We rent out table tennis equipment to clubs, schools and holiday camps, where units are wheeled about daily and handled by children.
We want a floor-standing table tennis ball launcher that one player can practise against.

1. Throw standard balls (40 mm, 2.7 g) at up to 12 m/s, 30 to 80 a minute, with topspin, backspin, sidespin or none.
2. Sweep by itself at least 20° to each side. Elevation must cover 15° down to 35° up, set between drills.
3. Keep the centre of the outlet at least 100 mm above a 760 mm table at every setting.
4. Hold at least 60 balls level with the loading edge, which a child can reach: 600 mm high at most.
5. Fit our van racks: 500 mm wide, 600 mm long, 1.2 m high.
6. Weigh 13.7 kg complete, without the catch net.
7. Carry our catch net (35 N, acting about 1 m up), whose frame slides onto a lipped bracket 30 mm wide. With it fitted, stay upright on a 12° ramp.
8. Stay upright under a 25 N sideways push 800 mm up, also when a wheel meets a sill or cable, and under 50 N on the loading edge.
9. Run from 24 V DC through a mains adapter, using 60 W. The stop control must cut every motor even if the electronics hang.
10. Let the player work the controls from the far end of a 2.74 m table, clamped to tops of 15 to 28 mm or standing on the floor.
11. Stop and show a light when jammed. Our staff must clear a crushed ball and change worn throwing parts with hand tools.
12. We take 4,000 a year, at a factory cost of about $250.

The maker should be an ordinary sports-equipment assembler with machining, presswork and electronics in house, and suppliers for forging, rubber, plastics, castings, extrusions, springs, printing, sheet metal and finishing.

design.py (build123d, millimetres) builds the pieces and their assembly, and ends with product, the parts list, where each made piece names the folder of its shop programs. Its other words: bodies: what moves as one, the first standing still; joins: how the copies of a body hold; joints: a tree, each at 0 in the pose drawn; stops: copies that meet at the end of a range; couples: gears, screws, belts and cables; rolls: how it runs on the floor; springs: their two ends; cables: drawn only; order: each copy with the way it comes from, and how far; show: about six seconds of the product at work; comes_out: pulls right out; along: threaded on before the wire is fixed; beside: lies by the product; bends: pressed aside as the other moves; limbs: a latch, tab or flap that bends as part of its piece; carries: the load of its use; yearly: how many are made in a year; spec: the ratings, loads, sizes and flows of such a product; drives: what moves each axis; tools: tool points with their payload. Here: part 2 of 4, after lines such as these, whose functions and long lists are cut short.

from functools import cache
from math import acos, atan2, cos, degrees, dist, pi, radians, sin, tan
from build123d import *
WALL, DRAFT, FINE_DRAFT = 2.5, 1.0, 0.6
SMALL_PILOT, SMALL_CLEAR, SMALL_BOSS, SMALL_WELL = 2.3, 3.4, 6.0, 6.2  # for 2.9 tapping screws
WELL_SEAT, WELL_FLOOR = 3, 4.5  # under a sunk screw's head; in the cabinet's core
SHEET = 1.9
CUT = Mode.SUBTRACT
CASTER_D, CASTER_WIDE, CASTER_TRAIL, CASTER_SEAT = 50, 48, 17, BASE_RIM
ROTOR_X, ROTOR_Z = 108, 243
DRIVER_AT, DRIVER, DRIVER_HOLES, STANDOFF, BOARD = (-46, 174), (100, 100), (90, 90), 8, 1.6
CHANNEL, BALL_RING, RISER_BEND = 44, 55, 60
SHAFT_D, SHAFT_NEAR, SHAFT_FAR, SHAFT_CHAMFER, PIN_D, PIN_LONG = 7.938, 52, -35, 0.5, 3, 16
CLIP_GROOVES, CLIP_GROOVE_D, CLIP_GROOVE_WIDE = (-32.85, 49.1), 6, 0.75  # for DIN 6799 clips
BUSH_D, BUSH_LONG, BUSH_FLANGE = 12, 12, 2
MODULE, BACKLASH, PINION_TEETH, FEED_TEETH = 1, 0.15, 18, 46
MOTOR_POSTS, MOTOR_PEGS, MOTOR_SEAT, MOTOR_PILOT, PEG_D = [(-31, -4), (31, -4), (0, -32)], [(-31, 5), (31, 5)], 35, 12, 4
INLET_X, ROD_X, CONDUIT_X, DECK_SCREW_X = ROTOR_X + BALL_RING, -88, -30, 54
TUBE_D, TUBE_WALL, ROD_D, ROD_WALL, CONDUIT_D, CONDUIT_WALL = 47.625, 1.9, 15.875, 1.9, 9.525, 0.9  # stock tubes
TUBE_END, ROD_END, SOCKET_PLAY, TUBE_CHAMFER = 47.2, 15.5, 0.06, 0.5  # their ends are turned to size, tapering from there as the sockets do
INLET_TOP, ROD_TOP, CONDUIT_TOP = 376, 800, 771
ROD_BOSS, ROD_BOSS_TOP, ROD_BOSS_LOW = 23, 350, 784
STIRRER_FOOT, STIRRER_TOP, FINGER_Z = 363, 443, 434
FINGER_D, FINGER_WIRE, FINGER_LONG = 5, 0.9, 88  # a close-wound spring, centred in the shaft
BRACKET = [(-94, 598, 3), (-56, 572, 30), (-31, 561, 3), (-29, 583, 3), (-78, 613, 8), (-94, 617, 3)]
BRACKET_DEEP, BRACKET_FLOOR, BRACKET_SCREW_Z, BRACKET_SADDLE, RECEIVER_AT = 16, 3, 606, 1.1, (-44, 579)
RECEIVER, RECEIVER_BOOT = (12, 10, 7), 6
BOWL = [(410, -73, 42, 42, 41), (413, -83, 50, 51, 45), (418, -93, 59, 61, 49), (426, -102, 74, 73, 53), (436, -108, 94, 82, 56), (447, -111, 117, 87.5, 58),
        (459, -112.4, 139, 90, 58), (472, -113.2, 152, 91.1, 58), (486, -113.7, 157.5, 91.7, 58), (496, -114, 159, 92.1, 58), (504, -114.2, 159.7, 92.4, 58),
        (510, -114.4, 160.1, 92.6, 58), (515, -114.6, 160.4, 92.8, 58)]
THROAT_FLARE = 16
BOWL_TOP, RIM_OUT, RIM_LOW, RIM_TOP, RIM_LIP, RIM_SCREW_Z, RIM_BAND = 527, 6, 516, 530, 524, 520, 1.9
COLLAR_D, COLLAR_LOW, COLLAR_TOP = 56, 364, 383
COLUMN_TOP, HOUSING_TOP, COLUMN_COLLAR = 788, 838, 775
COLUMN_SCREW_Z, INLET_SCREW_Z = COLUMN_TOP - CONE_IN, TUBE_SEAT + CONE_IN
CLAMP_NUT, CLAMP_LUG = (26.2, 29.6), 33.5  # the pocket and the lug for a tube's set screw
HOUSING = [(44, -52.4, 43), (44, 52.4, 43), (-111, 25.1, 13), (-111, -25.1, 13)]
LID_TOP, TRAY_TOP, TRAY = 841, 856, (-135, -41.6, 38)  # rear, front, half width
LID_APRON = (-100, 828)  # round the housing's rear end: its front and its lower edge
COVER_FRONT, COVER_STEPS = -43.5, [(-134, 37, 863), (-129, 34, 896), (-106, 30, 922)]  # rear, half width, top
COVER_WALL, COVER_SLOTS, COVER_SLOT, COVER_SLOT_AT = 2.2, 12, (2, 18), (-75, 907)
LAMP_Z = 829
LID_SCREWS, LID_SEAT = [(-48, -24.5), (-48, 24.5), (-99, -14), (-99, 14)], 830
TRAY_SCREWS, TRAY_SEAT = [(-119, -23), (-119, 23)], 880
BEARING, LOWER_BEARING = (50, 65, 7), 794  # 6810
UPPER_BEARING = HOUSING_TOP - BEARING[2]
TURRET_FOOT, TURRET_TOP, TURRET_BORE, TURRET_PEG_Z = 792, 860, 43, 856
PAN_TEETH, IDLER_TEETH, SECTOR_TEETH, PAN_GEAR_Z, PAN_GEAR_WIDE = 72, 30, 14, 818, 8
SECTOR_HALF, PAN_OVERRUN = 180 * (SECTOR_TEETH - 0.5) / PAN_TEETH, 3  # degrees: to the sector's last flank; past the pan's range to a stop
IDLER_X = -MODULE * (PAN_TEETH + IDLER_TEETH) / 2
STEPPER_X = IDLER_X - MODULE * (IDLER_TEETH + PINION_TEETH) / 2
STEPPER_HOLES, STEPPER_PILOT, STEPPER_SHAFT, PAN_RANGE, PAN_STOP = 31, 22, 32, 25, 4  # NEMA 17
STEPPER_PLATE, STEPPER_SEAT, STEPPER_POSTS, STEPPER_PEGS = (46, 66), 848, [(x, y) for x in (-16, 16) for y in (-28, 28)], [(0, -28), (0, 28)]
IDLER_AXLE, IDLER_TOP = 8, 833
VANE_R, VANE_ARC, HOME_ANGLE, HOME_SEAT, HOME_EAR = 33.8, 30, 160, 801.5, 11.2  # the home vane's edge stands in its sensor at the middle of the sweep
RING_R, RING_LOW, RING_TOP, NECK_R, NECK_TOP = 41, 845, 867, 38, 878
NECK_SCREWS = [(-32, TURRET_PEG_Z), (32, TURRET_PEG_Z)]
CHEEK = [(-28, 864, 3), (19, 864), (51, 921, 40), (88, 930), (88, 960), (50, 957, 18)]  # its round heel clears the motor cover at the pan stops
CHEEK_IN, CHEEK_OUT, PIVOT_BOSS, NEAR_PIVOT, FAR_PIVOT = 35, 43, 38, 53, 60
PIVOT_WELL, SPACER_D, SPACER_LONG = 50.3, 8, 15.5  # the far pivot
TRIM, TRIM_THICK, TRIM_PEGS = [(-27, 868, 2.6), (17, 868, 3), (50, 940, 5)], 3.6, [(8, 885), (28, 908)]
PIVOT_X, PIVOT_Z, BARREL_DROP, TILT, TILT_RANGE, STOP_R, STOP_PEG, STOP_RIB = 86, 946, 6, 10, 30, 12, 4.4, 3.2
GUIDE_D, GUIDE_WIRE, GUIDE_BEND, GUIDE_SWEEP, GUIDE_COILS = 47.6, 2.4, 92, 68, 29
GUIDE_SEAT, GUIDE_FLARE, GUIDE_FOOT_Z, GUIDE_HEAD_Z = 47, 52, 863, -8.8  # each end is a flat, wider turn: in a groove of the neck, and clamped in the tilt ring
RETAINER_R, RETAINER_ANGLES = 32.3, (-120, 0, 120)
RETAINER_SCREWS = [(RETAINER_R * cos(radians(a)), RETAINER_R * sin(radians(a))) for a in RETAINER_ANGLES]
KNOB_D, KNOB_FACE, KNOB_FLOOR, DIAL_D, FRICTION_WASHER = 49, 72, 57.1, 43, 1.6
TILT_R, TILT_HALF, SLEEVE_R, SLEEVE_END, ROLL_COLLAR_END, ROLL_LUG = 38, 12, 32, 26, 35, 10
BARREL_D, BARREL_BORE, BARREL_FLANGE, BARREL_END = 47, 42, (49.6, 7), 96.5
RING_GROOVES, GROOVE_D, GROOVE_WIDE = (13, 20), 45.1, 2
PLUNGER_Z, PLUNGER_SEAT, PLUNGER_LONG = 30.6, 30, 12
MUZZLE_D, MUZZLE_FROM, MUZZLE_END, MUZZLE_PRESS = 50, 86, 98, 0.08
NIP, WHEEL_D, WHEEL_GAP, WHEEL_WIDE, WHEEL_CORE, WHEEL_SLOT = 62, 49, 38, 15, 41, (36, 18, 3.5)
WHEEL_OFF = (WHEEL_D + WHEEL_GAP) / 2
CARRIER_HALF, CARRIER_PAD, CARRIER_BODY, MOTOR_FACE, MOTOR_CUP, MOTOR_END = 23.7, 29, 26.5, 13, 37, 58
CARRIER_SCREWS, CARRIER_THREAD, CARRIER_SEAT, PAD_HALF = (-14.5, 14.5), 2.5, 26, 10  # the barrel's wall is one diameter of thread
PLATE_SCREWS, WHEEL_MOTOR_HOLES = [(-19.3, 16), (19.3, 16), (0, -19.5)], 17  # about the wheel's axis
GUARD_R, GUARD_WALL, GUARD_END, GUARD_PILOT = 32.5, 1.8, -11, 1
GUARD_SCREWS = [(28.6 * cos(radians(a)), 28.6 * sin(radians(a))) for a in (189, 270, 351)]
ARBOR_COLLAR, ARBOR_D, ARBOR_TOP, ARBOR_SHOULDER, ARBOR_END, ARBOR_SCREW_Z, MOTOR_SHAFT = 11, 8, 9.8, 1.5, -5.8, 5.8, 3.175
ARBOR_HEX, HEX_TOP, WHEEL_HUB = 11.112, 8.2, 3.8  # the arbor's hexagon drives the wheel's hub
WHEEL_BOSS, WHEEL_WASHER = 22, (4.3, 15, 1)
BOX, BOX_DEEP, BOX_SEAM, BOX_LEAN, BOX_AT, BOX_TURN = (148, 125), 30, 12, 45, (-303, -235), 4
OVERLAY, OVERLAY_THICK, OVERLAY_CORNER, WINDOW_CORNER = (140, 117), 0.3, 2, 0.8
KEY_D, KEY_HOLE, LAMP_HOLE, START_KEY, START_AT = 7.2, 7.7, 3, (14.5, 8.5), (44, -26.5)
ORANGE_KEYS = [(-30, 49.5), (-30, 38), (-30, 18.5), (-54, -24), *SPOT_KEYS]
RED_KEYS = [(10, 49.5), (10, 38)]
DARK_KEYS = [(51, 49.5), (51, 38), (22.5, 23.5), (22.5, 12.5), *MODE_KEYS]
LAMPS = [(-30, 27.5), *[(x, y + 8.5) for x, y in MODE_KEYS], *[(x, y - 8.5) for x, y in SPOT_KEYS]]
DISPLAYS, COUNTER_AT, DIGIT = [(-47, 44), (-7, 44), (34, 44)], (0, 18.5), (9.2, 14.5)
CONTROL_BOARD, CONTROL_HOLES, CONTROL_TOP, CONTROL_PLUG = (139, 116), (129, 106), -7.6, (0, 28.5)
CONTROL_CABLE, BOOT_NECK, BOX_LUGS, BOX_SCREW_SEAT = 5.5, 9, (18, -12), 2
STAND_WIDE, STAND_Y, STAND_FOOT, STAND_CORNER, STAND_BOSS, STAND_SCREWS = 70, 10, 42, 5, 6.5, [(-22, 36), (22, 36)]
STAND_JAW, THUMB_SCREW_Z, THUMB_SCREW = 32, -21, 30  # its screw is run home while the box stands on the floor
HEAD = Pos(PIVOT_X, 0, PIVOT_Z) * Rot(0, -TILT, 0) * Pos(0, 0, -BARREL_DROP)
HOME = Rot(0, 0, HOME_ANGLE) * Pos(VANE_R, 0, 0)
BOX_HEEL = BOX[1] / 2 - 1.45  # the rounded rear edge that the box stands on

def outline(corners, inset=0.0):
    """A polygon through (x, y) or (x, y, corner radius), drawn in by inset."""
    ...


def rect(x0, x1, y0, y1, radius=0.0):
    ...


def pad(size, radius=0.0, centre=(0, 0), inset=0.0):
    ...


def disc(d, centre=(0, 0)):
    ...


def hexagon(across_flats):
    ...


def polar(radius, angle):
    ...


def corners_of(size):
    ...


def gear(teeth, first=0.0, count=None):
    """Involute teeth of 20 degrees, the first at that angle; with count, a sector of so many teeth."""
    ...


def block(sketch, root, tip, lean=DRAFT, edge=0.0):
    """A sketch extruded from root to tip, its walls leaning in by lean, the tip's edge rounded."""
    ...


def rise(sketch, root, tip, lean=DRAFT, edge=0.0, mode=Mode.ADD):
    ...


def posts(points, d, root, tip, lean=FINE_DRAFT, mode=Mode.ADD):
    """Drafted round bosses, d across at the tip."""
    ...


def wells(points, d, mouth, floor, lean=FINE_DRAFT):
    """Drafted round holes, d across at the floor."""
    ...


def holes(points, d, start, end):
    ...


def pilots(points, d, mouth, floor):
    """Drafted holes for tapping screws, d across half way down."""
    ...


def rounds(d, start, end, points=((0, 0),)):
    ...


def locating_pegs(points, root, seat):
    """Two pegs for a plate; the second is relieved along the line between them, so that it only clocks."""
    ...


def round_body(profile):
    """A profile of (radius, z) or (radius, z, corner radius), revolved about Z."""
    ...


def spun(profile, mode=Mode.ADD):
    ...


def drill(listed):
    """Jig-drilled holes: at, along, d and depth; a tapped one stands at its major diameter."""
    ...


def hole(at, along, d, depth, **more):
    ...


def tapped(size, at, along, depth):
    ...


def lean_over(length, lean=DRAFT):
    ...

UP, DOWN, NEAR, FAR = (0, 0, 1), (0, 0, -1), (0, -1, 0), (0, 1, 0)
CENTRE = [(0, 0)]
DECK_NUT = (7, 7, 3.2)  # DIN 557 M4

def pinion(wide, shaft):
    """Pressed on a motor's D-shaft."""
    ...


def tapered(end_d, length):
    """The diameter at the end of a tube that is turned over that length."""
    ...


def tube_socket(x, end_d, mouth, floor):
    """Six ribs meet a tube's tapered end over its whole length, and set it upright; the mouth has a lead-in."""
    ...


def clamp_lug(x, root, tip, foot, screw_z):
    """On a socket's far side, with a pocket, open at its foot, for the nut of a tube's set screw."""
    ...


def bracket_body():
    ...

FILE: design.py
def make_receiver_bracket():
    """A saddle keys it to the rear rod; it is open to the far side, where it carries a remote control's receiver"""
    with BuildPart() as p:
        add(bracket_body())
        rise(outline(BRACKET, 1.8), -BRACKET_DEEP, -BRACKET_FLOOR, mode=CUT)
        holes([(ROD_X, BRACKET_SCREW_Z)], 2.9, 0, -BRACKET_FLOOR)
        drill([hole((ROD_X, BRACKET_SCREW_Z - 25, ROD_D / 2 - BRACKET_SADDLE), (0, 1, 0), ROD_D, 50)])
        rise(pad((RECEIVER_BOOT + 0.8, 14), centre=(RECEIVER_AT[0], RECEIVER_AT[1] + 13)), -BRACKET_DEEP, -BRACKET_FLOOR, mode=CUT)  # for its plug
    return p.part


def bowl_section(z, rear, front, half, radius):
    return rect(rear, front, -half, half, radius).moved(Pos(0, 0, z))


def bowl_inside():
    """The bowl's rows, one wall further in."""
    rows = []
    for k, (z, rear, front, half, radius) in enumerate(BOWL):
        below, above = BOWL[max(k - 1, 0)], BOWL[min(k + 1, len(BOWL) - 1)]
        slopes = [atan2(above[0] - below[0], abs(above[i] - below[i])) for i in (1, 2, 3)]
        lift = WALL * cos(min(slopes)) if 0 < k < len(BOWL) - 1 else WALL * (k == 0)
        a, b, c = [WALL if k == len(BOWL) - 1 else (WALL - lift * cos(s)) / sin(s) for s in slopes]
        rows.append((z + lift, rear + a, front - b, half - c, radius - c))
    return rows


def bowl_plan(inset=0.0):
    z, rear, front, half, radius = BOWL[-1]
    return rect(rear + inset, front - inset, -half + inset, half - inset, radius - inset)


def rim_screws(inset):
    """The middle of each side of the bowl, and the way outward there."""
    z, rear, front, half, radius = BOWL[-1]
    middle = (rear + front) / 2
    return [((rear + inset, 0, RIM_SCREW_Z), (-1, 0, 0)), ((front - inset, 0, RIM_SCREW_Z), (1, 0, 0)), ((middle, half - inset, RIM_SCREW_Z), FAR), ((middle, inset - half, RIM_SCREW_Z), NEAR)]


# Each screw bites in the rim; its point pins the bowl, and ends flush with the inside
BOWL_HOLES = [hole(at, [-v for v in way], 2.8, 4.5) for at, way in rim_screws(-0.5)]
RIM_HOLES = [hole(at, [-v for v in way], SMALL_PILOT, RIM_OUT + 1) for at, way in rim_screws(-RIM_OUT)]


def make_hopper_bowl(drilled=True):
    floor, shoulder, r, stirrer = BOWL[0][0], BOWL[-1][0], TUBE_D / 2, [(ROTOR_X - INLET_X, 0)]
    with BuildPart() as p:
        loft([bowl_section(*row) for row in BOWL])
        rise(bowl_plan(), shoulder, BOWL_TOP, -DRAFT)
        spun([(0, INLET_TOP), (r, INLET_TOP), (r + 0.5, floor - 1.5, THROAT_FLARE - 1), (r + THROAT_FLARE + 0.5, floor), (0, floor)])
        loft([bowl_section(*row) for row in bowl_inside()], mode=CUT)
        rise(bowl_plan(RIM_BAND), shoulder, BOWL_TOP, -DRAFT, mode=CUT)
        spun([(0, INLET_TOP), (r - 2.2, INLET_TOP), (r - 1.7, floor + 0.8, THROAT_FLARE + 1), (r + THROAT_FLARE, floor + WALL), (0, floor + WALL)], CUT)
        # The stirrer shaft's guide
        posts(stirrer, 13.5, floor + WALL, floor + 6)
        holes(stirrer, 9.4, floor, floor + 6)
        if drilled:
            drill(BOWL_HOLES)
    return p.part


def make_hopper_rim(drilled=True):
    with BuildPart() as p:
        rise(bowl_plan(-RIM_OUT), RIM_LOW, RIM_TOP, edge=3.5)
        rise(bowl_plan(WALL - RIM_OUT), RIM_LOW, BOWL_TOP, edge=1, mode=CUT)
        rise(bowl_plan(RIM_BAND + 0.2), BOWL_TOP, RIM_LIP)  # a lip inside the bowl
        rise(bowl_plan(RIM_BAND + 2), RIM_TOP, RIM_LOW, mode=CUT)
        for at, way in rim_screws(-0.25):  # a rib for each screw
            with Locations(Plane((*at[:2], 0), x_dir=way, z_dir=UP)):
                rise(rect(0, 4, -3.1, 3.1), BOWL_TOP, RIM_LOW, FINE_DRAFT)
        if drilled:
            drill(RIM_HOLES)
    return p.part


def make_hopper_collar():
    """Bonded to the bowl's throat and to the inlet tube, which come off the deck as one."""
    with BuildPart() as p:
        rise(disc(COLLAR_D), COLLAR_TOP, COLLAR_LOW, edge=1)
        wells(CENTRE, tapered(TUBE_END, INLET_TOP - COLLAR_LOW) + 0.1, COLLAR_LOW, INLET_TOP)
        wells(CENTRE, TUBE_D + 0.1, COLLAR_TOP, INLET_TOP, 0.9)
    return p.part


STIRRER_LONG, STIRRER_SEAT = STIRRER_TOP - STIRRER_FOOT, 4.02
STIRRER_BORE, STIRRER_THREAD = (10.5, 11.5), (8.5, 11)  # reamed or tapped depth, drilled depth
STIRRER_HOLES = [tapped(2.5, (SHAFT_D / 2, 0, 5), (-1, 0, 0), 3.2), hole((SHAFT_D / 2, 0, FINGER_Z - STIRRER_FOOT), (-1, 0, 0), FINGER_D + 0.1, SHAFT_D + 2)]


def make_stirrer_shaft():
    r, top, (reamed, drilled), (threaded, cored) = SHAFT_D / 2, STIRRER_LONG, STIRRER_BORE, STIRRER_THREAD
    with BuildPart() as p:
        spun([(0, drilled + 1.1), (1.9, drilled), (1.9, reamed), (STIRRER_SEAT / 2, reamed), (STIRRER_SEAT / 2, 0), (r - 0.4, 0), (r, 0.4), (r, top - 1), (r - 1, top),
              (1.5, top), (1.5, top - threaded), (1.25, top - threaded), (1.25, top - cored), (0, top - cored - 0.75)])
        drill(STIRRER_HOLES)
    return p.part


def make_stirring_finger():
    """Its two arms sweep the throat, and bend aside from a ball that is caught against the bowl."""
    with BuildPart() as p:
        rounds(FINGER_D, 0, FINGER_LONG)
        holes(CENTRE, FINGER_D - 2 * FINGER_WIRE, 0, FINGER_LONG)
    return p.part


# ---------------------------------------------------------------- pan unit

COLLAR_R, LAMP_X, IDLER_SHOULDER = 27, HOUSING[0][0] - 0.05, PAN_GEAR_Z - 0.2
HOUSING_HOLES = [hole((0, CLAMP_LUG, COLUMN_SCREW_Z), NEAR, 4.3, 12), hole((HOUSING[0][0], 0, LAMP_Z), (-1, 0, 0), 8, 4)]


def bearing_seat(floor, mouth):
    """A drafted ring whose straight crush ribs grip a bearing."""
    outside, way = BEARING[1], 1 if mouth > floor else -1
    posts(CENTRE, outside + 5.4, floor, mouth)
    wells(CENTRE, outside + 0.5, mouth, floor)
    with PolarLocations(outside / 2 + 0.3, 16):
        rise(pad((1.4, 2.4)), floor, mouth, FINE_DRAFT)
    holes(CENTRE, outside - 0.08, mouth, floor)
    wells(CENTRE, outside - 0.08, mouth, mouth - 0.5 * way, 30)


def make_pan_housing(drilled=True):
    floor, rod, idler, (bore, outside, wide) = COLUMN_TOP + WALL, [(ROD_X, 0)], [(IDLER_X, 0)], BEARING
    with BuildPart() as p:
        rise(outline(HOUSING), HOUSING_TOP, COLUMN_TOP, edge=2)
        rise(outline(HOUSING, WALL), HOUSING_TOP, floor, mode=CUT)
        rise(disc(2 * COLLAR_R), COLUMN_TOP, COLUMN_COLLAR, FINE_DRAFT)
        rise(disc(ROD_BOSS + 1, rod[0]), COLUMN_TOP, ROD_BOSS_LOW, edge=1)
        clamp_lug(0, COLUMN_TOP, COLUMN_COLLAR, COLUMN_COLLAR, COLUMN_SCREW_Z)
        # The lower bearing's seat, the pan stops, a post that keeps the pinion up, the idler's axle, and posts for the sensor and the lid
        bearing_seat(floor, LOWER_BEARING + wide + 0.5)
        with PolarLocations(outside / 2 - 0.2, 8, 22.5):
            rise(pad((3.4, 3)), floor, LOWER_BEARING)
        for way in (-1, 1):
            with Locations(Rot(0, 0, 180 + way * (PAN_RANGE + PAN_OVERRUN + SECTOR_HALF))):
                rise(rect(outside / 2 + 1, 43.2, 0, way * PAN_STOP), floor, PAN_GEAR_Z + PAN_GEAR_WIDE, FINE_DRAFT)
        posts([(STEPPER_X - 1, -7)], 3.6, floor, PAN_GEAR_Z - 0.8)
        posts(idler, IDLER_AXLE + 3, floor, IDLER_SHOULDER)
        posts(idler, IDLER_AXLE - 0.5, IDLER_SHOULDER, IDLER_TOP)
        wells(idler, IDLER_AXLE - 1, COLUMN_TOP, IDLER_SHOULDER - WALL)
        wells(idler, 3.5, IDLER_SHOULDER - WALL, IDLER_TOP - 2)
        with Locations(HOME):
            rise(pad((2, 11), centre=(HOME_EAR - 3.3, 0)), floor, HOME_SEAT + 2.5, FINE_DRAFT)  # a fork that clocks the sensor's ear
            rise(pad((4, 7.2), centre=(HOME_EAR - 3.3, 0)), HOME_SEAT + 2.5, HOME_SEAT, mode=CUT)
            posts([(HOME_EAR, 0)], SMALL_BOSS, floor, HOME_SEAT)
            pilots([(HOME_EAR, 0)], SMALL_PILOT, HOME_SEAT, floor)
        posts(LID_SCREWS, SMALL_WELL + 3.6, floor, LID_SEAT)
        wells(LID_SCREWS, SMALL_WELL, COLUMN_TOP, LID_SEAT - WELL_SEAT)
        holes(LID_SCREWS, SMALL_CLEAR, LID_SEAT - WELL_SEAT, LID_SEAT)
        # Sockets for the column and the rod
        tube_socket(0, TUBE_END, COLUMN_COLLAR, COLUMN_TOP)
        holes(CENTRE, CHANNEL, COLUMN_TOP, floor)
        posts(rod, ROD_D + 4, floor, ROD_TOP + WALL)
        tube_socket(ROD_X, ROD_END, ROD_BOSS_LOW, ROD_TOP)
        holes(rod, ROD_D - 2 * ROD_WALL, ROD_TOP, ROD_TOP + WALL)
        if drilled:
            drill(HOUSING_HOLES)
    return p.part


STEPPER_SCREWS = corners_of((STEPPER_HOLES, STEPPER_HOLES))
STEPPER_PLATE_HOLES = [(CENTRE, STEPPER_PILOT + 0.15), (STEPPER_SCREWS + STEPPER_POSTS, SMALL_CLEAR), (STEPPER_PEGS, PEG_D + 0.1)]
LID_LEAD_HOLE, AIR_INLET, AIR_INLET_X = (-102.5, 0), (2.5, 28), -124


def make_stepper_plate():
    """It holds the stepper clear of the plastic, in the air that rises through the cover; a NEMA 17 face."""
    with BuildPart() as p:
        extrude(pad(STEPPER_PLATE, 3), SHEET)
        for points, d in STEPPER_PLATE_HOLES:
            holes(points, d, 0, SHEET)
    return p.part


def make_pan_lid():
    rear, front, half = TRAY
    (bore, outside, wide), idler, gear_top = BEARING, [(IDLER_X, 0)], PAN_GEAR_Z + PAN_GEAR_WIDE + 0.2
    with BuildPart() as p:
        rise(outline(HOUSING), HOUSING_TOP, LID_TOP)
        rise(rect(rear, front, -half, half, 5), HOUSING_TOP, TRAY_TOP)
        rise(rect(rear + WALL, front - WALL, WALL - half, half - WALL, 2.5), TRAY_TOP, LID_TOP, mode=CUT)
        with BuildSketch(mode=Mode.PRIVATE) as apron:
            add(outline(HOUSING, -WALL - 0.2))
            add(outline(HOUSING, -0.2), mode=CUT)
            add(rect(rear, LID_APRON[0], -half, half), mode=Mode.INTERSECT)
        rise(apron.sketch, HOUSING_TOP, LID_APRON[1])
        # A lip in the housing, the upper bearing's seat and a socket for the top of the idler's axle
        rise(outline(HOUSING, WALL + 0.2), HOUSING_TOP, HOUSING_TOP - 2.5)
        rise(outline(HOUSING, WALL + 1.8), HOUSING_TOP - 2.5, HOUSING_TOP, mode=CUT)
        bearing_seat(HOUSING_TOP, UPPER_BEARING - 0.5)
        holes(CENTRE, outside - 4, HOUSING_TOP, LID_TOP)
        posts(idler, IDLER_AXLE + 3.4, HOUSING_TOP, gear_top)
        wells(idler, IDLER_AXLE - 0.45, gear_top, HOUSING_TOP)
        wells(idler, IDLER_AXLE - 0.25, gear_top, gear_top + 0.6, 45)
        # Posts and pegs for the stepper's plate, ways for its pinion, its lead and its cooling air, and screw bosses
        with Locations((STEPPER_X, 0)):
            posts(STEPPER_POSTS, SMALL_BOSS, LID_TOP, STEPPER_SEAT)
            pilots(STEPPER_POSTS, SMALL_PILOT, STEPPER_SEAT, HOUSING_TOP + 1.6)
            locating_pegs(STEPPER_PEGS, LID_TOP, STEPPER_SEAT)
            holes(CENTRE, MODULE * PINION_TEETH + 6, HOUSING_TOP, LID_TOP)
        rise(pad((7, 13), 2, LID_LEAD_HOLE), HOUSING_TOP, LID_TOP, 0, mode=CUT)
        with Locations((AIR_INLET_X, 0)), GridLocations(2 * AIR_INLET[0], 0, 3, 1):
            rise(pad(AIR_INLET, 1), HOUSING_TOP, LID_TOP, 0, mode=CUT)
        posts(LID_SCREWS, SMALL_BOSS, HOUSING_TOP, LID_SEAT)
        pilots(LID_SCREWS, SMALL_PILOT, LID_SEAT, LID_TOP)
        posts(TRAY_SCREWS, SMALL_WELL + 3.6, LID_TOP, TRAY_SEAT)
        wells(TRAY_SCREWS, SMALL_WELL, HOUSING_TOP, TRAY_SEAT - WELL_SEAT)
        holes(TRAY_SCREWS, SMALL_CLEAR, TRAY_SEAT - WELL_SEAT, TRAY_SEAT)
    return p.part


def cover_steps(inset):
    """The motor cover's three stepped blocks, or with inset the room in them."""
    with BuildPart() as p:
        for k, (rear, half, top) in enumerate(COVER_STEPS):
            rise(rect(rear + inset, COVER_FRONT - 0.3 * k - inset, inset - half, half - inset, 4.2 - inset), TRAY_TOP, top - inset, edge=(1.5, 2, 2.8)[k] - 0.8 * inset if k or not inset else 0)
    return p.part


def make_motor_cover():
    roof = COVER_STEPS[1][2] - COVER_WALL
    with BuildPart() as p:
        add(cover_steps(0))
        add(cover_steps(COVER_WALL), mode=CUT)
        with Locations((COVER_SLOT_AT[0], 0, COVER_SLOT_AT[1])), GridLocations(2 * COVER_SLOT[0], 0, COVER_SLOTS, 1):
            Box(COVER_SLOT[0], 2 * COVER_STEPS[2][1], COVER_SLOT[1], mode=CUT)
        posts(TRAY_SCREWS, SMALL_BOSS, roof, TRAY_SEAT)
        pilots(TRAY_SCREWS, SMALL_PILOT, TRAY_SEAT, roof - 0.3)
    return p.part


TURRET_HOLES = [hole((0, way * BEARING[0] / 2, TURRET_PEG_Z), (0, -way, 0), 4, 5) for way in (-1, 1)]
TURRET_NOSE = [(BEARING[0] / 2 - 0.05, HOUSING_TOP), (BEARING[0] / 2 - 0.05 - lean_over(TURRET_TOP - HOUSING_TOP, FINE_DRAFT), TURRET_TOP)]


TURRET_SEAT, TURRET_STOCK = BEARING[0] + 0.06, 0.3  # the bearings' seats are turned after moulding


def make_turret(machined=True):
    r, low, high = TURRET_SEAT / 2, LOWER_BEARING + BEARING[2], PAN_GEAR_Z + PAN_GEAR_WIDE
    seat, waist = r if machined else r + TURRET_STOCK, r + TURRET_STOCK + 0.1
    spread = 180 * SECTOR_TEETH / PAN_TEETH - 7
    with BuildPart() as p:
        extrude(gear(PAN_TEETH, 180 - 180 * (SECTOR_TEETH - 1) / PAN_TEETH, SECTOR_TEETH).moved(Pos(0, 0, PAN_GEAR_Z)), PAN_GEAR_WIDE)
        with BuildSketch(mode=Mode.PRIVATE) as pocket:
            Circle(MODULE * PAN_TEETH / 2 - 3.8)
            add(outline([(0, 0), polar(60, 180 - spread), polar(60, 180 + spread)]), mode=Mode.INTERSECT)
        rise(pocket.sketch, high, PAN_GEAR_Z + 3, mode=CUT)
        with BuildSketch(mode=Mode.PRIVATE) as vane:
            Circle(VANE_R + 0.8)
            Circle(VANE_R - 0.8, mode=CUT)
            add(outline([(0, 0), polar(60, HOME_ANGLE), polar(60, HOME_ANGLE + VANE_ARC)]), mode=Mode.INTERSECT)
        rise(vane.sketch, PAN_GEAR_Z, HOME_SEAT + 6.5)
        spun([(0, TURRET_FOOT), (seat - 0.5, TURRET_FOOT), (seat, LOWER_BEARING), (seat, low), (waist, low), (waist + 0.2, PAN_GEAR_Z), (waist, UPPER_BEARING), (seat, UPPER_BEARING),
              (seat, HOUSING_TOP), *TURRET_NOSE, (0, TURRET_TOP)])
        with PolarLocations(r + 0.2, 6, 0):  # ribs, whose ends are the bearings' shoulders
            rise(pad((3.4, 2.4)), PAN_GEAR_Z, low, FINE_DRAFT)
            rise(pad((3.4, 2.4)), PAN_GEAR_Z, UPPER_BEARING, FINE_DRAFT)
        wells(CENTRE, TURRET_BORE, TURRET_FOOT, PAN_GEAR_Z)
        wells(CENTRE, TURRET_BORE, TURRET_TOP, PAN_GEAR_Z)
        if machined:
            drill(TURRET_HOLES)
    return p.part

def make_idler():
    tip = MODULE * (IDLER_TEETH / 2 + 1)
    with BuildPart() as p:
        extrude(gear(IDLER_TEETH), PAN_GEAR_WIDE)
        wells(CENTRE, MODULE * IDLER_TEETH - 7, PAN_GEAR_WIDE, 3)
        posts(CENTRE, IDLER_AXLE + 4.4, 3, PAN_GEAR_WIDE)
        holes(CENTRE, IDLER_AXLE, 0, PAN_GEAR_WIDE)
        spun([(tip - 1.5, PAN_GEAR_WIDE), (tip + 0.5, PAN_GEAR_WIDE), (tip + 0.5, PAN_GEAR_WIDE - 1.2)], CUT)  # a lead-in for the pinion
    return p.part


def make_pan_pinion():
    return pinion(PAN_GEAR_WIDE, 5)


# ---------------------------------------------------------------- neck

def guide_point(run):
    """On the guide's centre line, run degrees back from where it enters the tilt ring: the point (x, z), and the heading."""
    entry, heading = (HEAD * Pos(-TILT_HALF, 0, 0)).position, radians(TILT + run)
    return (entry.X + GUIDE_BEND * (sin(radians(TILT)) - sin(heading)), entry.Z + GUIDE_BEND * (cos(heading) - cos(radians(TILT)))), heading


GUIDE_FOOT = guide_point(GUIDE_SWEEP)[0]


def drum(radius, low, high, x=0):
    """Half of an upright round, its end faces drafted."""
    with BuildPart() as p:
        with Locations(Plane((x, (low + high) / 2, 0), z_dir=(0, 1, 0))):
            Cylinder(radius, high - low)
        rise(rect(x - radius - 2, x + radius + 2, low, high), 0, radius + 1, FINE_DRAFT, mode=Mode.INTERSECT)
    return p.part


def side_lug(inset):
    with BuildPart() as p:
        rise(rect(inset - 8, 8 - inset, RING_LOW + 1 + inset, RING_TOP - 1 - inset), 0, RING_R + 9 - inset)
        fillet(p.edges().group_by(Axis.Z)[-1].filter_by(Axis.Y), 6.5 - inset)
    return p.part


def neck_body(near):
    with BuildPart() as p:
        add(drum(RING_R, RING_LOW, RING_TOP))
        add(drum(NECK_R, RING_LOW + 5, NECK_TOP))
        add(drum(7.5, RING_LOW + 1, RING_TOP - 2, RING_R + 3.5))
        add(drum(5, RING_TOP - 2, NECK_TOP - 0.5, NECK_R - 1.5))
        add(side_lug(0))
        rise(outline(CHEEK, -0.4), 0, CHEEK_OUT, FINE_DRAFT, edge=1.2)
        rise(disc(PIVOT_BOSS + 1.6, (PIVOT_X, PIVOT_Z)), 0, CHEEK_OUT, FINE_DRAFT)
        rise(disc(PIVOT_BOSS, (PIVOT_X, PIVOT_Z)), CHEEK_OUT, NEAR_PIVOT if near else FAR_PIVOT, FINE_DRAFT, edge=2)
    return p.part


def between_cheeks():
    return block(rect(-60, 130, NECK_TOP + 0.3, 990), 0, CHEEK_IN, FINE_DRAFT)


def neck_rooms():
    """What lies within the ring, between the cheeks and under a cheek."""
    return [drum(NECK_R - 1, RING_LOW, NECK_TOP), between_cheeks(), block(outline(CHEEK), 0, CHEEK_IN - 5, 0)]


def neck_half(near):
    """Half of the ring that clamps the turret and the guide, and one cheek."""
    pivot, face, roof = [(PIVOT_X, PIVOT_Z)], NEAR_PIVOT if near else FAR_PIVOT, CHEEK_OUT - WALL
    ((x, z), heading), groove = guide_point(GUIDE_SWEEP + 1), GUIDE_WIRE / 2 + 0.3
    with BuildPart() as p:
        add(neck_body(near))
        add(between_cheeks(), mode=CUT)
        add(drum(RING_R - WALL, RING_LOW + WALL, RING_TOP - WALL), mode=CUT)
        add(drum(NECK_R - WALL, RING_LOW + 5, NECK_TOP - WALL), mode=CUT)
        add(drum(5, RING_LOW + 3.5, RING_TOP - 4.5, RING_R + 3.5), mode=CUT)
        add(side_lug(WALL), mode=CUT)
        for low, high, start in ((RING_LOW, NECK_TOP - WALL, 0), (NECK_TOP + 0.6, 990, CHEEK_IN)):
            with BuildSketch(mode=Mode.PRIVATE) as room:
                add(outline(CHEEK, WALL - 0.3))
                add(rect(-60, 130, low, high), mode=Mode.INTERSECT)
                add(disc(PIVOT_BOSS, pivot[0]), mode=CUT)
            rise(room.sketch, start, roof, FINE_DRAFT, mode=CUT)
        # The pivot's bearing and its ribs, of which two stop the tilt
        wells(pivot, PIVOT_BOSS - 2 * WALL, CHEEK_IN, face - WALL)
        posts(pivot, 13, face - WALL, CHEEK_IN)
        for way in (-1, 1):
            with Locations(Pos(PIVOT_X, PIVOT_Z) * Rot(0, 0, TILT - 90 + way * TILT_RANGE)):
                rise(rect(3.5, PIVOT_BOSS / 2 - 1.2, way * (STOP_PEG / 2 - lean_over(face - WALL - CHEEK_IN - 4.2, FINE_DRAFT)), way * (STOP_PEG / 2 + STOP_RIB)), face - WALL, CHEEK_IN, FINE_DRAFT)
        with Locations(*pivot), PolarLocations(PIVOT_BOSS / 4 + 1, 3, TILT + 10, 160, endpoint=True):
            rise(pad((PIVOT_BOSS / 2 - 4.4, 1.8)), face - WALL, CHEEK_IN, FINE_DRAFT)
        if not near:
            posts(pivot, 17.5, face - WALL, PIVOT_WELL - WALL)
            wells(pivot, 13, face, PIVOT_WELL)
        wells(pivot, 6.1 if near else SPACER_D + 0.1, CHEEK_IN, face if near else PIVOT_WELL)
        holes(TRIM_PEGS, 3.1, roof, CHEEK_OUT)
        # A second cradle, a groove for the guide's end turn, screw bosses and a peg that clocks the turret
        for way in (1, -1):
            with BuildPart():
                add(drum(NECK_R - 1, RING_LOW + 1, NECK_TOP - 1) if way > 0 else [drum(RING_R - 1, RING_LOW + 1, RING_TOP - 1), side_lug(1)])
                rise(rect(-RING_R, RING_R, GUIDE_FOOT_Z + way * groove, GUIDE_FOOT_Z + way * (groove + 1.8)), 0, RING_R + 9, -FINE_DRAFT, mode=Mode.INTERSECT)
                drill([hole((GUIDE_FOOT[0], RING_LOW, 0), (0, 1, 0), GUIDE_FLARE - 2, NECK_TOP - RING_LOW)])
        with BuildPart():
            add(drum(RING_R - 1, RING_LOW + 1, RING_TOP - 1))
            add(side_lug(1))
            rise(pad((2 * RING_R, 2), centre=(0, TURRET_PEG_Z)), 0, RING_R + 9, -FINE_DRAFT, mode=Mode.INTERSECT)
        with BuildPart():
            posts(NECK_SCREWS, SMALL_BOSS if near else SMALL_WELL + 3.2, RING_R, 0)
            for x_boss, y_boss in NECK_SCREWS:
                rise(pad((SMALL_BOSS - 0.4, 4.6), centre=(x_boss, y_boss + 2.3)), 0, RING_R, -FINE_DRAFT)
            add(drum(RING_R - 1, RING_LOW + 1, RING_TOP - 1), mode=Mode.INTERSECT)
        if near:
            pilots(NECK_SCREWS, SMALL_PILOT, 0, 21)
        else:
            wells(NECK_SCREWS, SMALL_WELL, RING_R, WELL_SEAT)
            holes(NECK_SCREWS, SMALL_CLEAR, 0, WELL_SEAT)
        with Locations(Plane((0, 0, 0), z_dir=(0, 1, 0))):
            spun([(0, HOUSING_TOP), *TURRET_NOSE, (0, TURRET_TOP)], CUT)
        posts([(0, TURRET_PEG_Z)], 3.85, RING_R + 9 - WALL, BEARING[0] / 2 - 2.6)
        centre = (x + GUIDE_BEND * sin(heading), z - GUIDE_BEND * cos(heading), 0)
        revolve(disc(GUIDE_SEAT).moved(Plane((x, z, 0), x_dir=UP, z_dir=(cos(heading), sin(heading), 0)).location), Axis(centre, DOWN), 30, mode=CUT)
        if not near:
            mirror(about=Plane.XY, mode=Mode.REPLACE)
    return p.part


def make_near_neck():
    return neck_half(True)


def make_far_neck():
    return neck_half(False)


def trim(near):
    with BuildPart() as p:
        rise(outline(TRIM), CHEEK_OUT, CHEEK_OUT + TRIM_THICK, 4, edge=2.2)
        rounds(3, CHEEK_OUT, CHEEK_OUT - 2.2, TRIM_PEGS)
        if not near:
            mirror(about=Plane.XY, mode=Mode.REPLACE)
    return p.part


def make_near_trim():
    return trim(True)


def make_far_trim():
    return trim(False)


def make_spring_guide():
    """A coil spring, bent as it sits between the turret and the barrel; each end opens out in a quarter turn and goes on flat."""
    arc, straight, r, steps = GUIDE_BEND * radians(GUIDE_SWEEP), TILT_HALF + GUIDE_HEAD_Z, (GUIDE_D - GUIDE_WIRE) / 2, 12 * GUIDE_COILS
    points = []
    for k in range(-11, steps + 12):
        on = min(max(k, 0), steps)
        left, turn, flared = arc - (arc + straight) * on / steps, radians(135 + 30 * k), sin(pi / 2 * min(abs(k - on) / 3, 1)) ** 2
        (x, z), heading = guide_point(degrees(max(left, 0) / GUIDE_BEND))
        radius = r + (GUIDE_FLARE / 2 - r) * flared
        ahead, out = max(-left, 0), radius * cos(turn)
        flat = (x - out, radius * sin(turn), GUIDE_FOOT_Z)
        points.append(flat if k < 0 else (x + ahead * cos(heading) - out * sin(heading), radius * sin(turn), z + ahead * sin(heading) + out * cos(heading)))
    with BuildPart() as p:
        with BuildLine() as coil:
            Spline(points)
        with BuildSketch(Plane(coil.line @ 0, z_dir=coil.line % 0)):
            Circle(GUIDE_WIRE / 2)
        sweep(path=coil.line, is_frenet=True)
    return p.part


def make_tilt_knob():
    seat = NEAR_PIVOT + FRICTION_WASHER
    with BuildPart() as p:
        rise(disc(KNOB_D), KNOB_FACE, seat, 1.5, edge=2)
        with PolarLocations(KNOB_D / 2 + 1.3, 20):
            wells(CENTRE, 4, seat, KNOB_FACE - 2.5, 1.5)
        wells(CENTRE, DIAL_D - 2.4, KNOB_FACE, KNOB_FLOOR, 1.5)
        holes(CENTRE, DIAL_D + 0.2, KNOB_FACE, KNOB_FACE - 2)
        # The head of the M6 locking bolt is pressed into a hexagon
        rise(hexagon(14), KNOB_FLOOR, KNOB_FLOOR + 4)
        rise(hexagon(10), KNOB_FLOOR + 4, KNOB_FLOOR, FINE_DRAFT, mode=CUT)
        wells(CENTRE, 6.2, seat, KNOB_FLOOR)
    return p.part


def make_dial():
    with BuildPart() as p:
        rise(disc(DIAL_D), 0, 2, 2)
        with Locations((0, 0, 2)):
            with PolarLocations(DIAL_D / 2 - 5, 17, -30, 240, endpoint=True):
                Box(3.6, 1.1, 0.8, mode=CUT)
            with Locations((0, DIAL_D / 2 - 10)):
                Cylinder(1.6, 0.8, mode=CUT)
    return p.part


# ---------------------------------------------------------------- head

TILT_FLAT = CHEEK_IN
RETAINER_SEAT, RETAINER_HOLES = GUIDE_HEAD_Z - GUIDE_WIRE / 2, [(RETAINER_SCREWS, 2.6)]
TILT_HOLES = [hole((BARREL_DROP, way * TILT_FLAT, 0), (0, -way, 0), 6.2, 3.6) for way in (-1, 1)]


def tilt_plan(inset=0.0):
    with BuildSketch() as s:
        Circle(TILT_R - inset)
        Rectangle(3 * TILT_R, 2 * (TILT_FLAT - inset), mode=Mode.INTERSECT)
    return s.sketch


def make_tilt_ring(drilled=True):
    roof, seat, guide = TILT_HALF - WALL, BARREL_FLANGE[0] + 0.4, GUIDE_HEAD_Z + GUIDE_WIRE / 2
    with BuildPart() as p:
        rise(tilt_plan(), 0, TILT_HALF, FINE_DRAFT, edge=1)
        rise(tilt_plan(), 0, -TILT_HALF, FINE_DRAFT)
        rise(disc(2 * SLEEVE_R), roof, SLEEVE_END, edge=0.8)
        rise(tilt_plan(WALL), -TILT_HALF, roof, FINE_DRAFT, mode=CUT)
        wells(CENTRE, 2 * SLEEVE_R - 4.8, roof, SLEEVE_END - WALL)
        posts(CENTRE, seat + 3.6, SLEEVE_END - WALL, guide)
        wells(CENTRE, BARREL_D + 0.2, SLEEVE_END, 0)
        wells(CENTRE, seat, -TILT_HALF, 0)
        wells(CENTRE, BARREL_D + 0.2, 0, 0.5, 45)
        # Bosses for the guide's retainer, each on a rib
        for angle in RETAINER_ANGLES:
            with Locations(Rot(0, 0, angle)):
                rise(rect(26, TILT_R - 1.5, -1, 1), roof, guide, FINE_DRAFT)
                rise(rect(26, 30.6, -1.25, 1.25), SLEEVE_END - WALL, roof, FINE_DRAFT)
                posts([(RETAINER_R, 0)], 4.6, roof, RETAINER_SEAT)
        pilots(RETAINER_SCREWS, 1.75, RETAINER_SEAT, RETAINER_SEAT + 7)
        for way in (-1, 1):
            # A slot for each pivot's nut, the tilt's stop peg and the roll's stop
            for side in (-1, 1):
                inner, sleeve = (23.4, 28) if side > 0 else (26, 30.6)
                rise(rect(BARREL_DROP + side * 5.05, BARREL_DROP + side * 7.05, way * inner, way * (TILT_FLAT - 1)), roof, guide, FINE_DRAFT)
                rise(rect(BARREL_DROP + side * 4.8, BARREL_DROP + side * 7.3, way * inner, way * sleeve), SLEEVE_END - WALL, roof, FINE_DRAFT)
            rise(rect(BARREL_DROP - 1, BARREL_DROP + 1, way * (TILT_FLAT - 5), way * (TILT_FLAT - 1)), roof, 5.9, FINE_DRAFT)
            with Locations(Plane((BARREL_DROP - STOP_R, way * (TILT_FLAT + 1.6), 0), z_dir=FAR)):
                Cylinder(STOP_PEG / 2, 5.2)
            rise(rect(-ROLL_LUG / 2 - 4, -ROLL_LUG / 2, way * 27.6, way * 29.6), SLEEVE_END, SLEEVE_END + 3, 0)
        if drilled:
            drill(TILT_HOLES)
    return p.part


def retainer_plan():
    slot, heel = GUIDE_D / 2 + 0.3, -20.5
    with BuildSketch() as s:
        add(tilt_plan(WALL + 0.3))
        Circle(slot, mode=CUT)
        add(rect(-TILT_R, 0, -slot, slot), mode=CUT)
        add(rect(-TILT_R, heel, -TILT_R, TILT_R), mode=CUT)
        fillet(s.vertices().group_by(Axis.X)[0], 1.5)
    return s.sketch


def make_guide_retainer():
    """A horseshoe that slides over the coils and clamps the guide's end turn in the tilt ring."""
    with BuildPart() as p:
        extrude(retainer_plan(), SHEET)
        for points, d in RETAINER_HOLES:
            holes(points, d, 0, SHEET)
    return p.part


PLUNGER_BORE, ROLL_COLLAR_D, ROLL_COLLAR_START = 5.1, 54.4, SLEEVE_END + 0.2


def make_roll_collar():
    """It keeps the barrel in its sleeve; its lug meets the stops a quarter turn to each side."""
    start = ROLL_COLLAR_START
    with BuildPart() as p:
        rise(disc(ROLL_COLLAR_D), start, ROLL_COLLAR_END, FINE_DRAFT)
        rise(rect(BARREL_D / 2, PLUNGER_SEAT + 0.03, -ROLL_LUG / 2, ROLL_LUG / 2), start, ROLL_COLLAR_END, FINE_DRAFT)
        wells(CENTRE, BARREL_D + 0.25, ROLL_COLLAR_END, start)
        drill([hole((PLUNGER_SEAT + 1, 0, PLUNGER_Z), (-1, 0, 0), PLUNGER_BORE, 10)])
    return p.part


BARREL_HOLES = [*[tapped(CARRIER_THREAD, (0, way * BARREL_D / 2, NIP + x), (0, -way, 0), 4) for way in (-1, 1) for x in CARRIER_SCREWS],
                hole((BARREL_D / 2, 0, PLUNGER_Z), (-1, 0, 0), 4.2, 6, tap=5, tap_depth=4.5)]


def make_barrel():
    r, bore, (flange, thick), (long, wide, corner) = BARREL_D / 2, BARREL_BORE / 2, BARREL_FLANGE, WHEEL_SLOT
    with BuildPart() as p:
        spun([(bore + 1, -thick), (flange / 2, -thick), (flange / 2, 0), (r, 0), (r, BARREL_END - 0.6), (r - 0.6, BARREL_END), (bore, BARREL_END), (bore, 1 - thick)])
        for z in RING_GROOVES:
            spun([(GROOVE_D / 2, z - GROOVE_WIDE / 2), (r, z - GROOVE_WIDE / 2), (r, z + GROOVE_WIDE / 2), (GROOVE_D / 2, z + GROOVE_WIDE / 2)], CUT)
        with BuildSketch(Plane.YZ):
            add(pad((wide, long), corner, (0, NIP)))
        extrude(amount=BARREL_D, both=True, mode=CUT)
        drill(BARREL_HOLES)
    return p.part


def make_muzzle_ring():
    r, seat, bore = MUZZLE_D / 2, (BARREL_D - MUZZLE_PRESS) / 2, BARREL_BORE / 2
    with BuildPart() as p:
        spun([(seat + 0.4, MUZZLE_FROM), (r, MUZZLE_FROM), (r, MUZZLE_END - 0.8), (r - 0.8, MUZZLE_END), (bore, MUZZLE_END), (bore, BARREL_END), (seat, BARREL_END), (seat, MUZZLE_FROM + 0.4)])
    return p.part


# A carrier, its plate, its guard and its wheel are drawn about the wheel's axis, with the barrel above
LEAD_EXIT, LEAD_HOLE, CUP_DISH = MOTOR_END - 5.4, 5.5, (25, 0.9)
CARRIER_HOLES = [hole((0, way * MOTOR_CUP / 2, LEAD_EXIT), (0, -way, 0), LEAD_HOLE, 4.8) for way in (-1, 1)]  # one takes the motor's plug, the other vents it


def carrier_plan(inset=0.0):
    top = WHEEL_OFF + PAD_HALF
    return outline([(-CARRIER_HALF, top, 3.5), (-CARRIER_HALF, -CARRIER_HALF, 23), (CARRIER_HALF, -CARRIER_HALF, 23), (CARRIER_HALF, top, 3.5)], inset)


def carrier_body(inset=0.0):
    with BuildPart() as p:
        rise(carrier_plan(inset), MOTOR_FACE, CARRIER_PAD - inset, edge=0 if inset else 1.2)
        rise(rect(-30, 30, -30, WHEEL_OFF - PAD_HALF + inset), CARRIER_PAD, CARRIER_BODY - inset, 20, mode=CUT)
        rise(disc(MOTOR_CUP - 2 * inset), CARRIER_BODY - WALL - 1, MOTOR_END - inset, edge=3 - inset)
    return p.part


def make_wheel_carrier(drilled=True):
    """A saddle that bears on the barrel on both sides of its screws, and the cup that hides the wheel's motor."""
    saddle = [(x, WHEEL_OFF) for x in CARRIER_SCREWS]
    with BuildPart() as p:
        add(carrier_body())
        add(carrier_body(2.2), mode=CUT)
        posts(saddle, 9, CARRIER_PAD - 2, MOTOR_FACE + 5)
        wells(saddle, 5.5, CARRIER_PAD, CARRIER_SEAT)
        holes(saddle, CARRIER_THREAD + 0.4, MOTOR_FACE, CARRIER_SEAT)
        posts(PLATE_SCREWS, SMALL_BOSS - 0.4, CARRIER_BODY - 2, MOTOR_FACE)
        pilots(PLATE_SCREWS, SMALL_PILOT, MOTOR_FACE, CARRIER_BODY - 2.5)
        wells(CENTRE, CUP_DISH[0], MOTOR_END, MOTOR_END - CUP_DISH[1], 20)
        posts(CENTRE, 6, MOTOR_END - CUP_DISH[1], MOTOR_END + 1.5, 68)
        holes(CENTRE, 4, MOTOR_END - 3, MOTOR_END + 1.5)
        drill([hole((-CARRIER_HALF - 1, WHEEL_OFF, 0), (1, 0, 0), BARREL_D, 2 * CARRIER_HALF + 2)])
        if drilled:
            drill(CARRIER_HOLES)
    return p.part


WHEEL_MOTOR_SCREWS = [(way * WHEEL_MOTOR_HOLES / 2, 0) for way in (-1, 1)]
WHEEL_PLATE_HOLES = [(CENTRE, 10.2), (WHEEL_MOTOR_SCREWS + PLATE_SCREWS, 3.3), (GUARD_SCREWS, 2.6)]


def half_round(radius, top=0.0):
    with BuildSketch() as s:
        Circle(radius)
        add(rect(-radius - 1, radius + 1, top, radius + 1), mode=CUT)
    return s.sketch


def wheel_plate_plan():
    with BuildSketch() as s:
        add(half_round(GUARD_R))
        add(rect(-CARRIER_HALF, CARRIER_HALF, -5, WHEEL_OFF - 21.3, 1.5))
    return s.sketch


def make_wheel_plate():
    with BuildPart() as p:
        extrude(wheel_plate_plan(), SHEET)
        for points, d in WHEEL_PLATE_HOLES:
            holes(points, d, 0, SHEET)
    return p.part


def guard_body():
    return block(half_round(GUARD_R), MOTOR_FACE - SHEET, GUARD_END)


def make_wheel_guard():
    seat, roof = MOTOR_FACE - SHEET, GUARD_END + GUARD_WALL
    with BuildPart() as p:
        add(guard_body())
        rise(disc(2 * (GUARD_R - GUARD_WALL)), seat, roof, mode=CUT)
        holes(CENTRE, 16, roof, GUARD_END)
        posts(GUARD_SCREWS, 4.8, roof, seat)
        pilots(GUARD_SCREWS, 1.75, seat, GUARD_PILOT)
        wells(GUARD_SCREWS, 2.1, GUARD_END, GUARD_PILOT)
    return p.part


WHEEL_HOLES = [hole((0, 0, ARBOR_SHOULDER), DOWN, 7.7, 12, ream=ARBOR_D + 0.03)]  # it slides on the arbor


def make_wheel(drilled=True):
    with BuildPart() as p:
        for way in (-1, 1):
            rise(disc(WHEEL_CORE), 0, way * WHEEL_WIDE / 2, FINE_DRAFT)
            wells(CENTRE, WHEEL_CORE - 4.6, way * WHEEL_WIDE / 2, way * ARBOR_SHOULDER)
        posts(CENTRE, WHEEL_BOSS, 0, ARBOR_END + 0.8)
        wells(CENTRE, WHEEL_BOSS - 3.6, ARBOR_END + 0.8, -ARBOR_SHOULDER)
        posts(CENTRE, 12.5, 0, ARBOR_END - 0.2)
        posts(CENTRE, ARBOR_HEX + 5.4, 0, WHEEL_HUB)
        rise(hexagon(ARBOR_HEX + 0.25).moved(Rot(0, 0, 30)), WHEEL_HUB, ARBOR_SHOULDER, mode=CUT)
        for end in (ARBOR_END - 0.2, ARBOR_SHOULDER):
            wells(CENTRE, 7, end, 0)
        if drilled:
            drill(WHEEL_HOLES)
    return p.part


def make_tyre():
    r, core, half = WHEEL_D / 2, WHEEL_CORE / 2 - 0.1, WHEEL_WIDE / 2
    with BuildPart() as p:
        spun([(core, -half), (r, -half, 1), (r, half, 1), (core, half)])
    return p.part


ARBOR_BORE, ARBOR_THREAD = MOTOR_SHAFT + 0.02, (6.1, 7.4)  # M4: tapped and drilled depth
ARBOR_HOLES = [hole((ARBOR_HEX / 2, 0, ARBOR_SCREW_Z), (-1, 0, 0), 2.5, 6.3, tap=3, tap_depth=5.5)]


def make_arbor():
    r, collar, bore, (threaded, drilled) = ARBOR_D / 2, ARBOR_COLLAR / 2, ARBOR_BORE / 2, ARBOR_THREAD
    with BuildPart() as p:
        spun([(2, ARBOR_END), (r - 0.4, ARBOR_END), (r, ARBOR_END + 0.4), (r, ARBOR_SHOULDER), (ARBOR_HEX, ARBOR_SHOULDER), (ARBOR_HEX, HEX_TOP), (collar, HEX_TOP), (collar, ARBOR_TOP - 0.3),
              (collar - 0.3, ARBOR_TOP), (bore, ARBOR_TOP), (bore, ARBOR_END + drilled), (1.65, ARBOR_END + drilled), (1.65, ARBOR_END + threaded), (2, ARBOR_END + threaded)])
        rise(hexagon(ARBOR_HEX).moved(Rot(0, 0, 30)), ARBOR_END, ARBOR_TOP, 0, mode=Mode.INTERSECT)
        drill(ARBOR_HOLES)
    return p.part


# ---------------------------------------------------------------- control box

ROUND_KEYS, BOX_SCREWS = ORANGE_KEYS + RED_KEYS + DARK_KEYS, corners_of(CONTROL_HOLES)
FACE_WINDOWS = [*[((2 * DIGIT[0] + 0.5, DIGIT[1] + 0.5), at) for at in DISPLAYS], ((3 * DIGIT[0] + 0.5, DIGIT[1] + 0.5), COUNTER_AT), ((START_KEY[0] + 0.5, START_KEY[1] + 0.5), START_AT)]
BOARD_PROPS, BUZZER_AT = [(0, -20), (-50, 20), (45, 20)], (21, -20)


def face_openings(start, end):
    holes(ROUND_KEYS, KEY_HOLE, start, end)
    holes(LAMPS, LAMP_HOLE, start, end)
    for size, at in FACE_WINDOWS:
        rise(pad(size, WINDOW_CORNER, at), start, end, 0, mode=CUT)


def make_control_front():
    with BuildPart() as p:
        rise(pad(BOX, 5), -BOX_SEAM, 0, edge=2)
        rise(pad(BOX, 5, inset=WALL), -BOX_SEAM, -WALL, mode=CUT)
        rise(pad(OVERLAY, OVERLAY_CORNER, inset=-0.3), 0, -OVERLAY_THICK, 0, mode=CUT)
        face_openings(0, -WALL)
        posts(BOX_SCREWS, SMALL_BOSS, -WALL, CONTROL_TOP)
        pilots(BOX_SCREWS, SMALL_PILOT, CONTROL_TOP, -1.1)
    return p.part


def control_back_body():
    return block(pad(BOX, 5), -BOX_SEAM, -BOX_DEEP, edge=2)


def make_control_back():
    floor, under = WALL - BOX_DEEP, CONTROL_TOP - BOARD
    with BuildPart() as p:
        add(control_back_body())
        for y in BOX_LUGS:
            rise(rect(BOX[0] / 2 - 2, BOX[0] / 2 + 7, y - 2.2, y + 2.2, 1.5), -BOX_SEAM, -BOX_SEAM - 9, edge=1)
        rise(pad(BOX, 5, inset=WALL), -BOX_SEAM, floor, mode=CUT)
        rise(pad((BOOT_NECK + 0.3, 8), centre=(0, BOX[1] / 2)), -BOX_SEAM, -BOX_SEAM - BOOT_NECK, mode=CUT)  # it traps the cable's boot
        # Posts that clamp and prop the board, and bosses for the stand
        posts(BOX_SCREWS, SMALL_WELL + 3.4, floor, under)
        wells(BOX_SCREWS, SMALL_WELL, -BOX_DEEP, under - BOX_SCREW_SEAT)
        holes(BOX_SCREWS, SMALL_CLEAR, under - BOX_SCREW_SEAT, under)
        posts(BOARD_PROPS, 3.4, floor, under)
        posts(STAND_SCREWS, SMALL_BOSS, floor, floor + STAND_BOSS)
        pilots(STAND_SCREWS, SMALL_PILOT, -BOX_DEEP, floor + STAND_BOSS)
        with Locations(BUZZER_AT):  # sound holes
            wells([polar(5, 60 * k) for k in range(6)], 2.5, floor, -BOX_DEEP)
    return p.part


def make_overlay():
    with BuildPart() as p:
        extrude(pad(OVERLAY, OVERLAY_CORNER), OVERLAY_THICK)
        face_openings(0, OVERLAY_THICK)
    return p.part


def make_control_board():
    with BuildPart() as p:
        extrude(pad(CONTROL_BOARD), BOARD)
        holes(BOX_SCREWS, 3.2, 0, BOARD)
    return p.part


STAND_LEG, STAND_TOP = (STAND_Y + BOX_HEEL) * tan(radians(BOX_LEAN)), STAND_Y + STAND_FOOT
STAND_DRILLED = [hole((0, STAND_Y, THUMB_SCREW_Z), FAR, 8.7, 5)]  # for a clinched M6 nut


def make_stand():
    """Its long leg props the box on the floor; with the short jaw on a table top of 12 to 32, a thumb screw in that leg clamps it there."""
    low, high = STAND_Y + SHEET, STAND_TOP - SHEET
    with BuildPart() as p:
        with BuildSketch(Plane.YZ):
            add(outline([(STAND_TOP, -STAND_JAW), (STAND_TOP, 0, 2 * SHEET), (STAND_Y, 0, 2 * SHEET), (STAND_Y, -STAND_LEG), (low, -STAND_LEG), (low, -SHEET, SHEET), (high, -SHEET, SHEET), (high, -STAND_JAW)]))
        extrude(amount=STAND_WIDE / 2, both=True)
        fillet(p.edges().filter_by(Axis.Y).filter_by_position(Axis.Z, -STAND_LEG - 1, 1 - STAND_JAW), STAND_CORNER)
        holes(STAND_SCREWS, SMALL_CLEAR, 0, -SHEET)
        drill(STAND_DRILLED)
    return p.part


# ---------------------------------------------------------------- bought parts

@cache
def screw(d, long, head, high, crown=0.0, point=0.0, key=0.0):
    """The head stands on z = 0 and the shank points down; with key a hexagon socket, else a cross recess."""
    tip = [(0, -long), (0.1 * d, -long), (d / 2, point - long)] if point else [(0, -long), (0.4 * d, -long), (d / 2, 0.1 * d - long)]
    with BuildPart() as p:
        spun([*tip, (d / 2, 0), (head / 2, 0), (head / 2, high, crown or 0.3), (0, high)])
        if key:
            rise(hexagon(key), high, 0.45 * high, 0, mode=CUT)
        else:
            with Locations((0, 0, high)):
                Box(0.5 * head, 0.13 * head, high, mode=CUT)
                Box(0.13 * head, 0.5 * head, high, mode=CUT)
    return p.part


def tapping(d, long):
    return screw(d, long, round(1.89 * d, 1), round(0.83 * d, 1), 0.4 * d, point=0.8 * d)


def pan_head(d, long):
    return screw(d, long, {2.5: 5, 3: 5.6, 4: 8}[d], min(0.8 * d, 3.1), 0.4 * d)


def button_head(long):
    return screw(4, long, 7.6, 2.2, 1.8, key=2.5)


def cap_screw(d, long):
    return screw(d, long, {4: 7, 5: 8.5, 6: 10}[d], d, key=d - 1)


def countersunk_m6(long):
    with BuildPart() as p:
        spun([(0, -long), (2.4, -long), (3, 0.6 - long), (3, -3.72), (6.72, 0), (0, 0)])
        rise(hexagon(4), 0, -2.5, 0, mode=CUT)
    return p.part


def hex_bolt_m6(long):
    with BuildPart() as p:
        extrude(hexagon(10), 4)
        rounds(6, 0, -long)
    return p.part


@cache
def set_screw(d, long):
    with BuildPart() as p:
        spun([(0, -long), (d / 2 - 0.4, -long), (d / 2, 0.4 - long), (d / 2, 0), (0, 0)])
        rise(hexagon(d / 2), 0, -0.4 * d, 0, mode=CUT)
    return p.part


@cache
def nut(d, flats, high):
    with BuildPart() as p:
        extrude(hexagon(flats), high)
        holes(CENTRE, d, 0, high)
    return p.part


def square_nut():
    with BuildPart() as p:
        extrude(pad(DECK_NUT[:2]), DECK_NUT[2])
        holes(CENTRE, 4, 0, DECK_NUT[2])
    return p.part


@cache
def clinch_nut(d, shank, outside, high):
    return round_body([(d / 2, -0.9), (shank / 2, -0.9), (shank / 2, 0), (outside / 2, 0), (outside / 2, high), (d / 2, high)])


def thumb_screw():
    """M6, its padded tip at z = 0."""
    knob, top = THUMB_SCREW + 3, THUMB_SCREW + 10
    with BuildPart() as p:
        spun([(0, 0), (2.4, 0), (3, 0.6), (3, THUMB_SCREW), (6, THUMB_SCREW), (6, knob), (11, knob, 1), (11, top, 1), (0, top)])
        with PolarLocations(11.6, 12):
            holes(CENTRE, 3, knob, top)
    return p.part


def cone_point_screw():
    """M4 x 8, its point at z = 0."""
    with BuildPart() as p:
        spun([(0, 0), (0.5, 0), (2, 1.5), (2, 8), (0, 8)])
        rise(hexagon(2), 8, 6, 0, mode=CUT)
    return p.part


def inner_ring():
    bore, wide = BEARING[0] / 2, BEARING[2]
    return round_body([(bore + 0.3, 0), (28.7, 0), (28.7, wide), (bore + 0.3, wide), (bore, wide - 0.3), (bore, 0.3)])


@cache
def ring(bore, outside, high):
    with BuildPart() as p:
        rounds(outside, 0, high)
        if bore:
            holes(CENTRE, bore, 0, high)
    return p.part


def e_clip():
    with BuildPart() as p:
        add(ring(CLIP_GROOVE_D, 12.3, 0.7))
        rise(rect(0, 8, -2.6, 2.6), 0, 0.7, 0, mode=CUT)
    return p.part


def o_ring():
    with BuildPart() as p:
        Torus(GROOVE_D / 2 + 0.75, 0.75)
    return p.part


def bush():
    with BuildPart() as p:
        rounds(BUSH_D + 4, -BUSH_FLANGE, 0)
        spun([(0, 0), (BUSH_D / 2, 0), (BUSH_D / 2, BUSH_LONG - BUSH_FLANGE - 0.4), (BUSH_D / 2 - 0.4, BUSH_LONG - BUSH_FLANGE), (0, BUSH_LONG - BUSH_FLANGE)])
        holes(CENTRE, 8, -BUSH_FLANGE, BUSH_LONG)
    return p.part


def caster_stem():
    with BuildPart() as p:
        rounds(8, -26, 10)
        extrude(hexagon(13), -3)
    return p.part


CASTER_AXLE = (-CASTER_TRAIL, 0, CASTER_D / 2 - CASTER_SEAT)
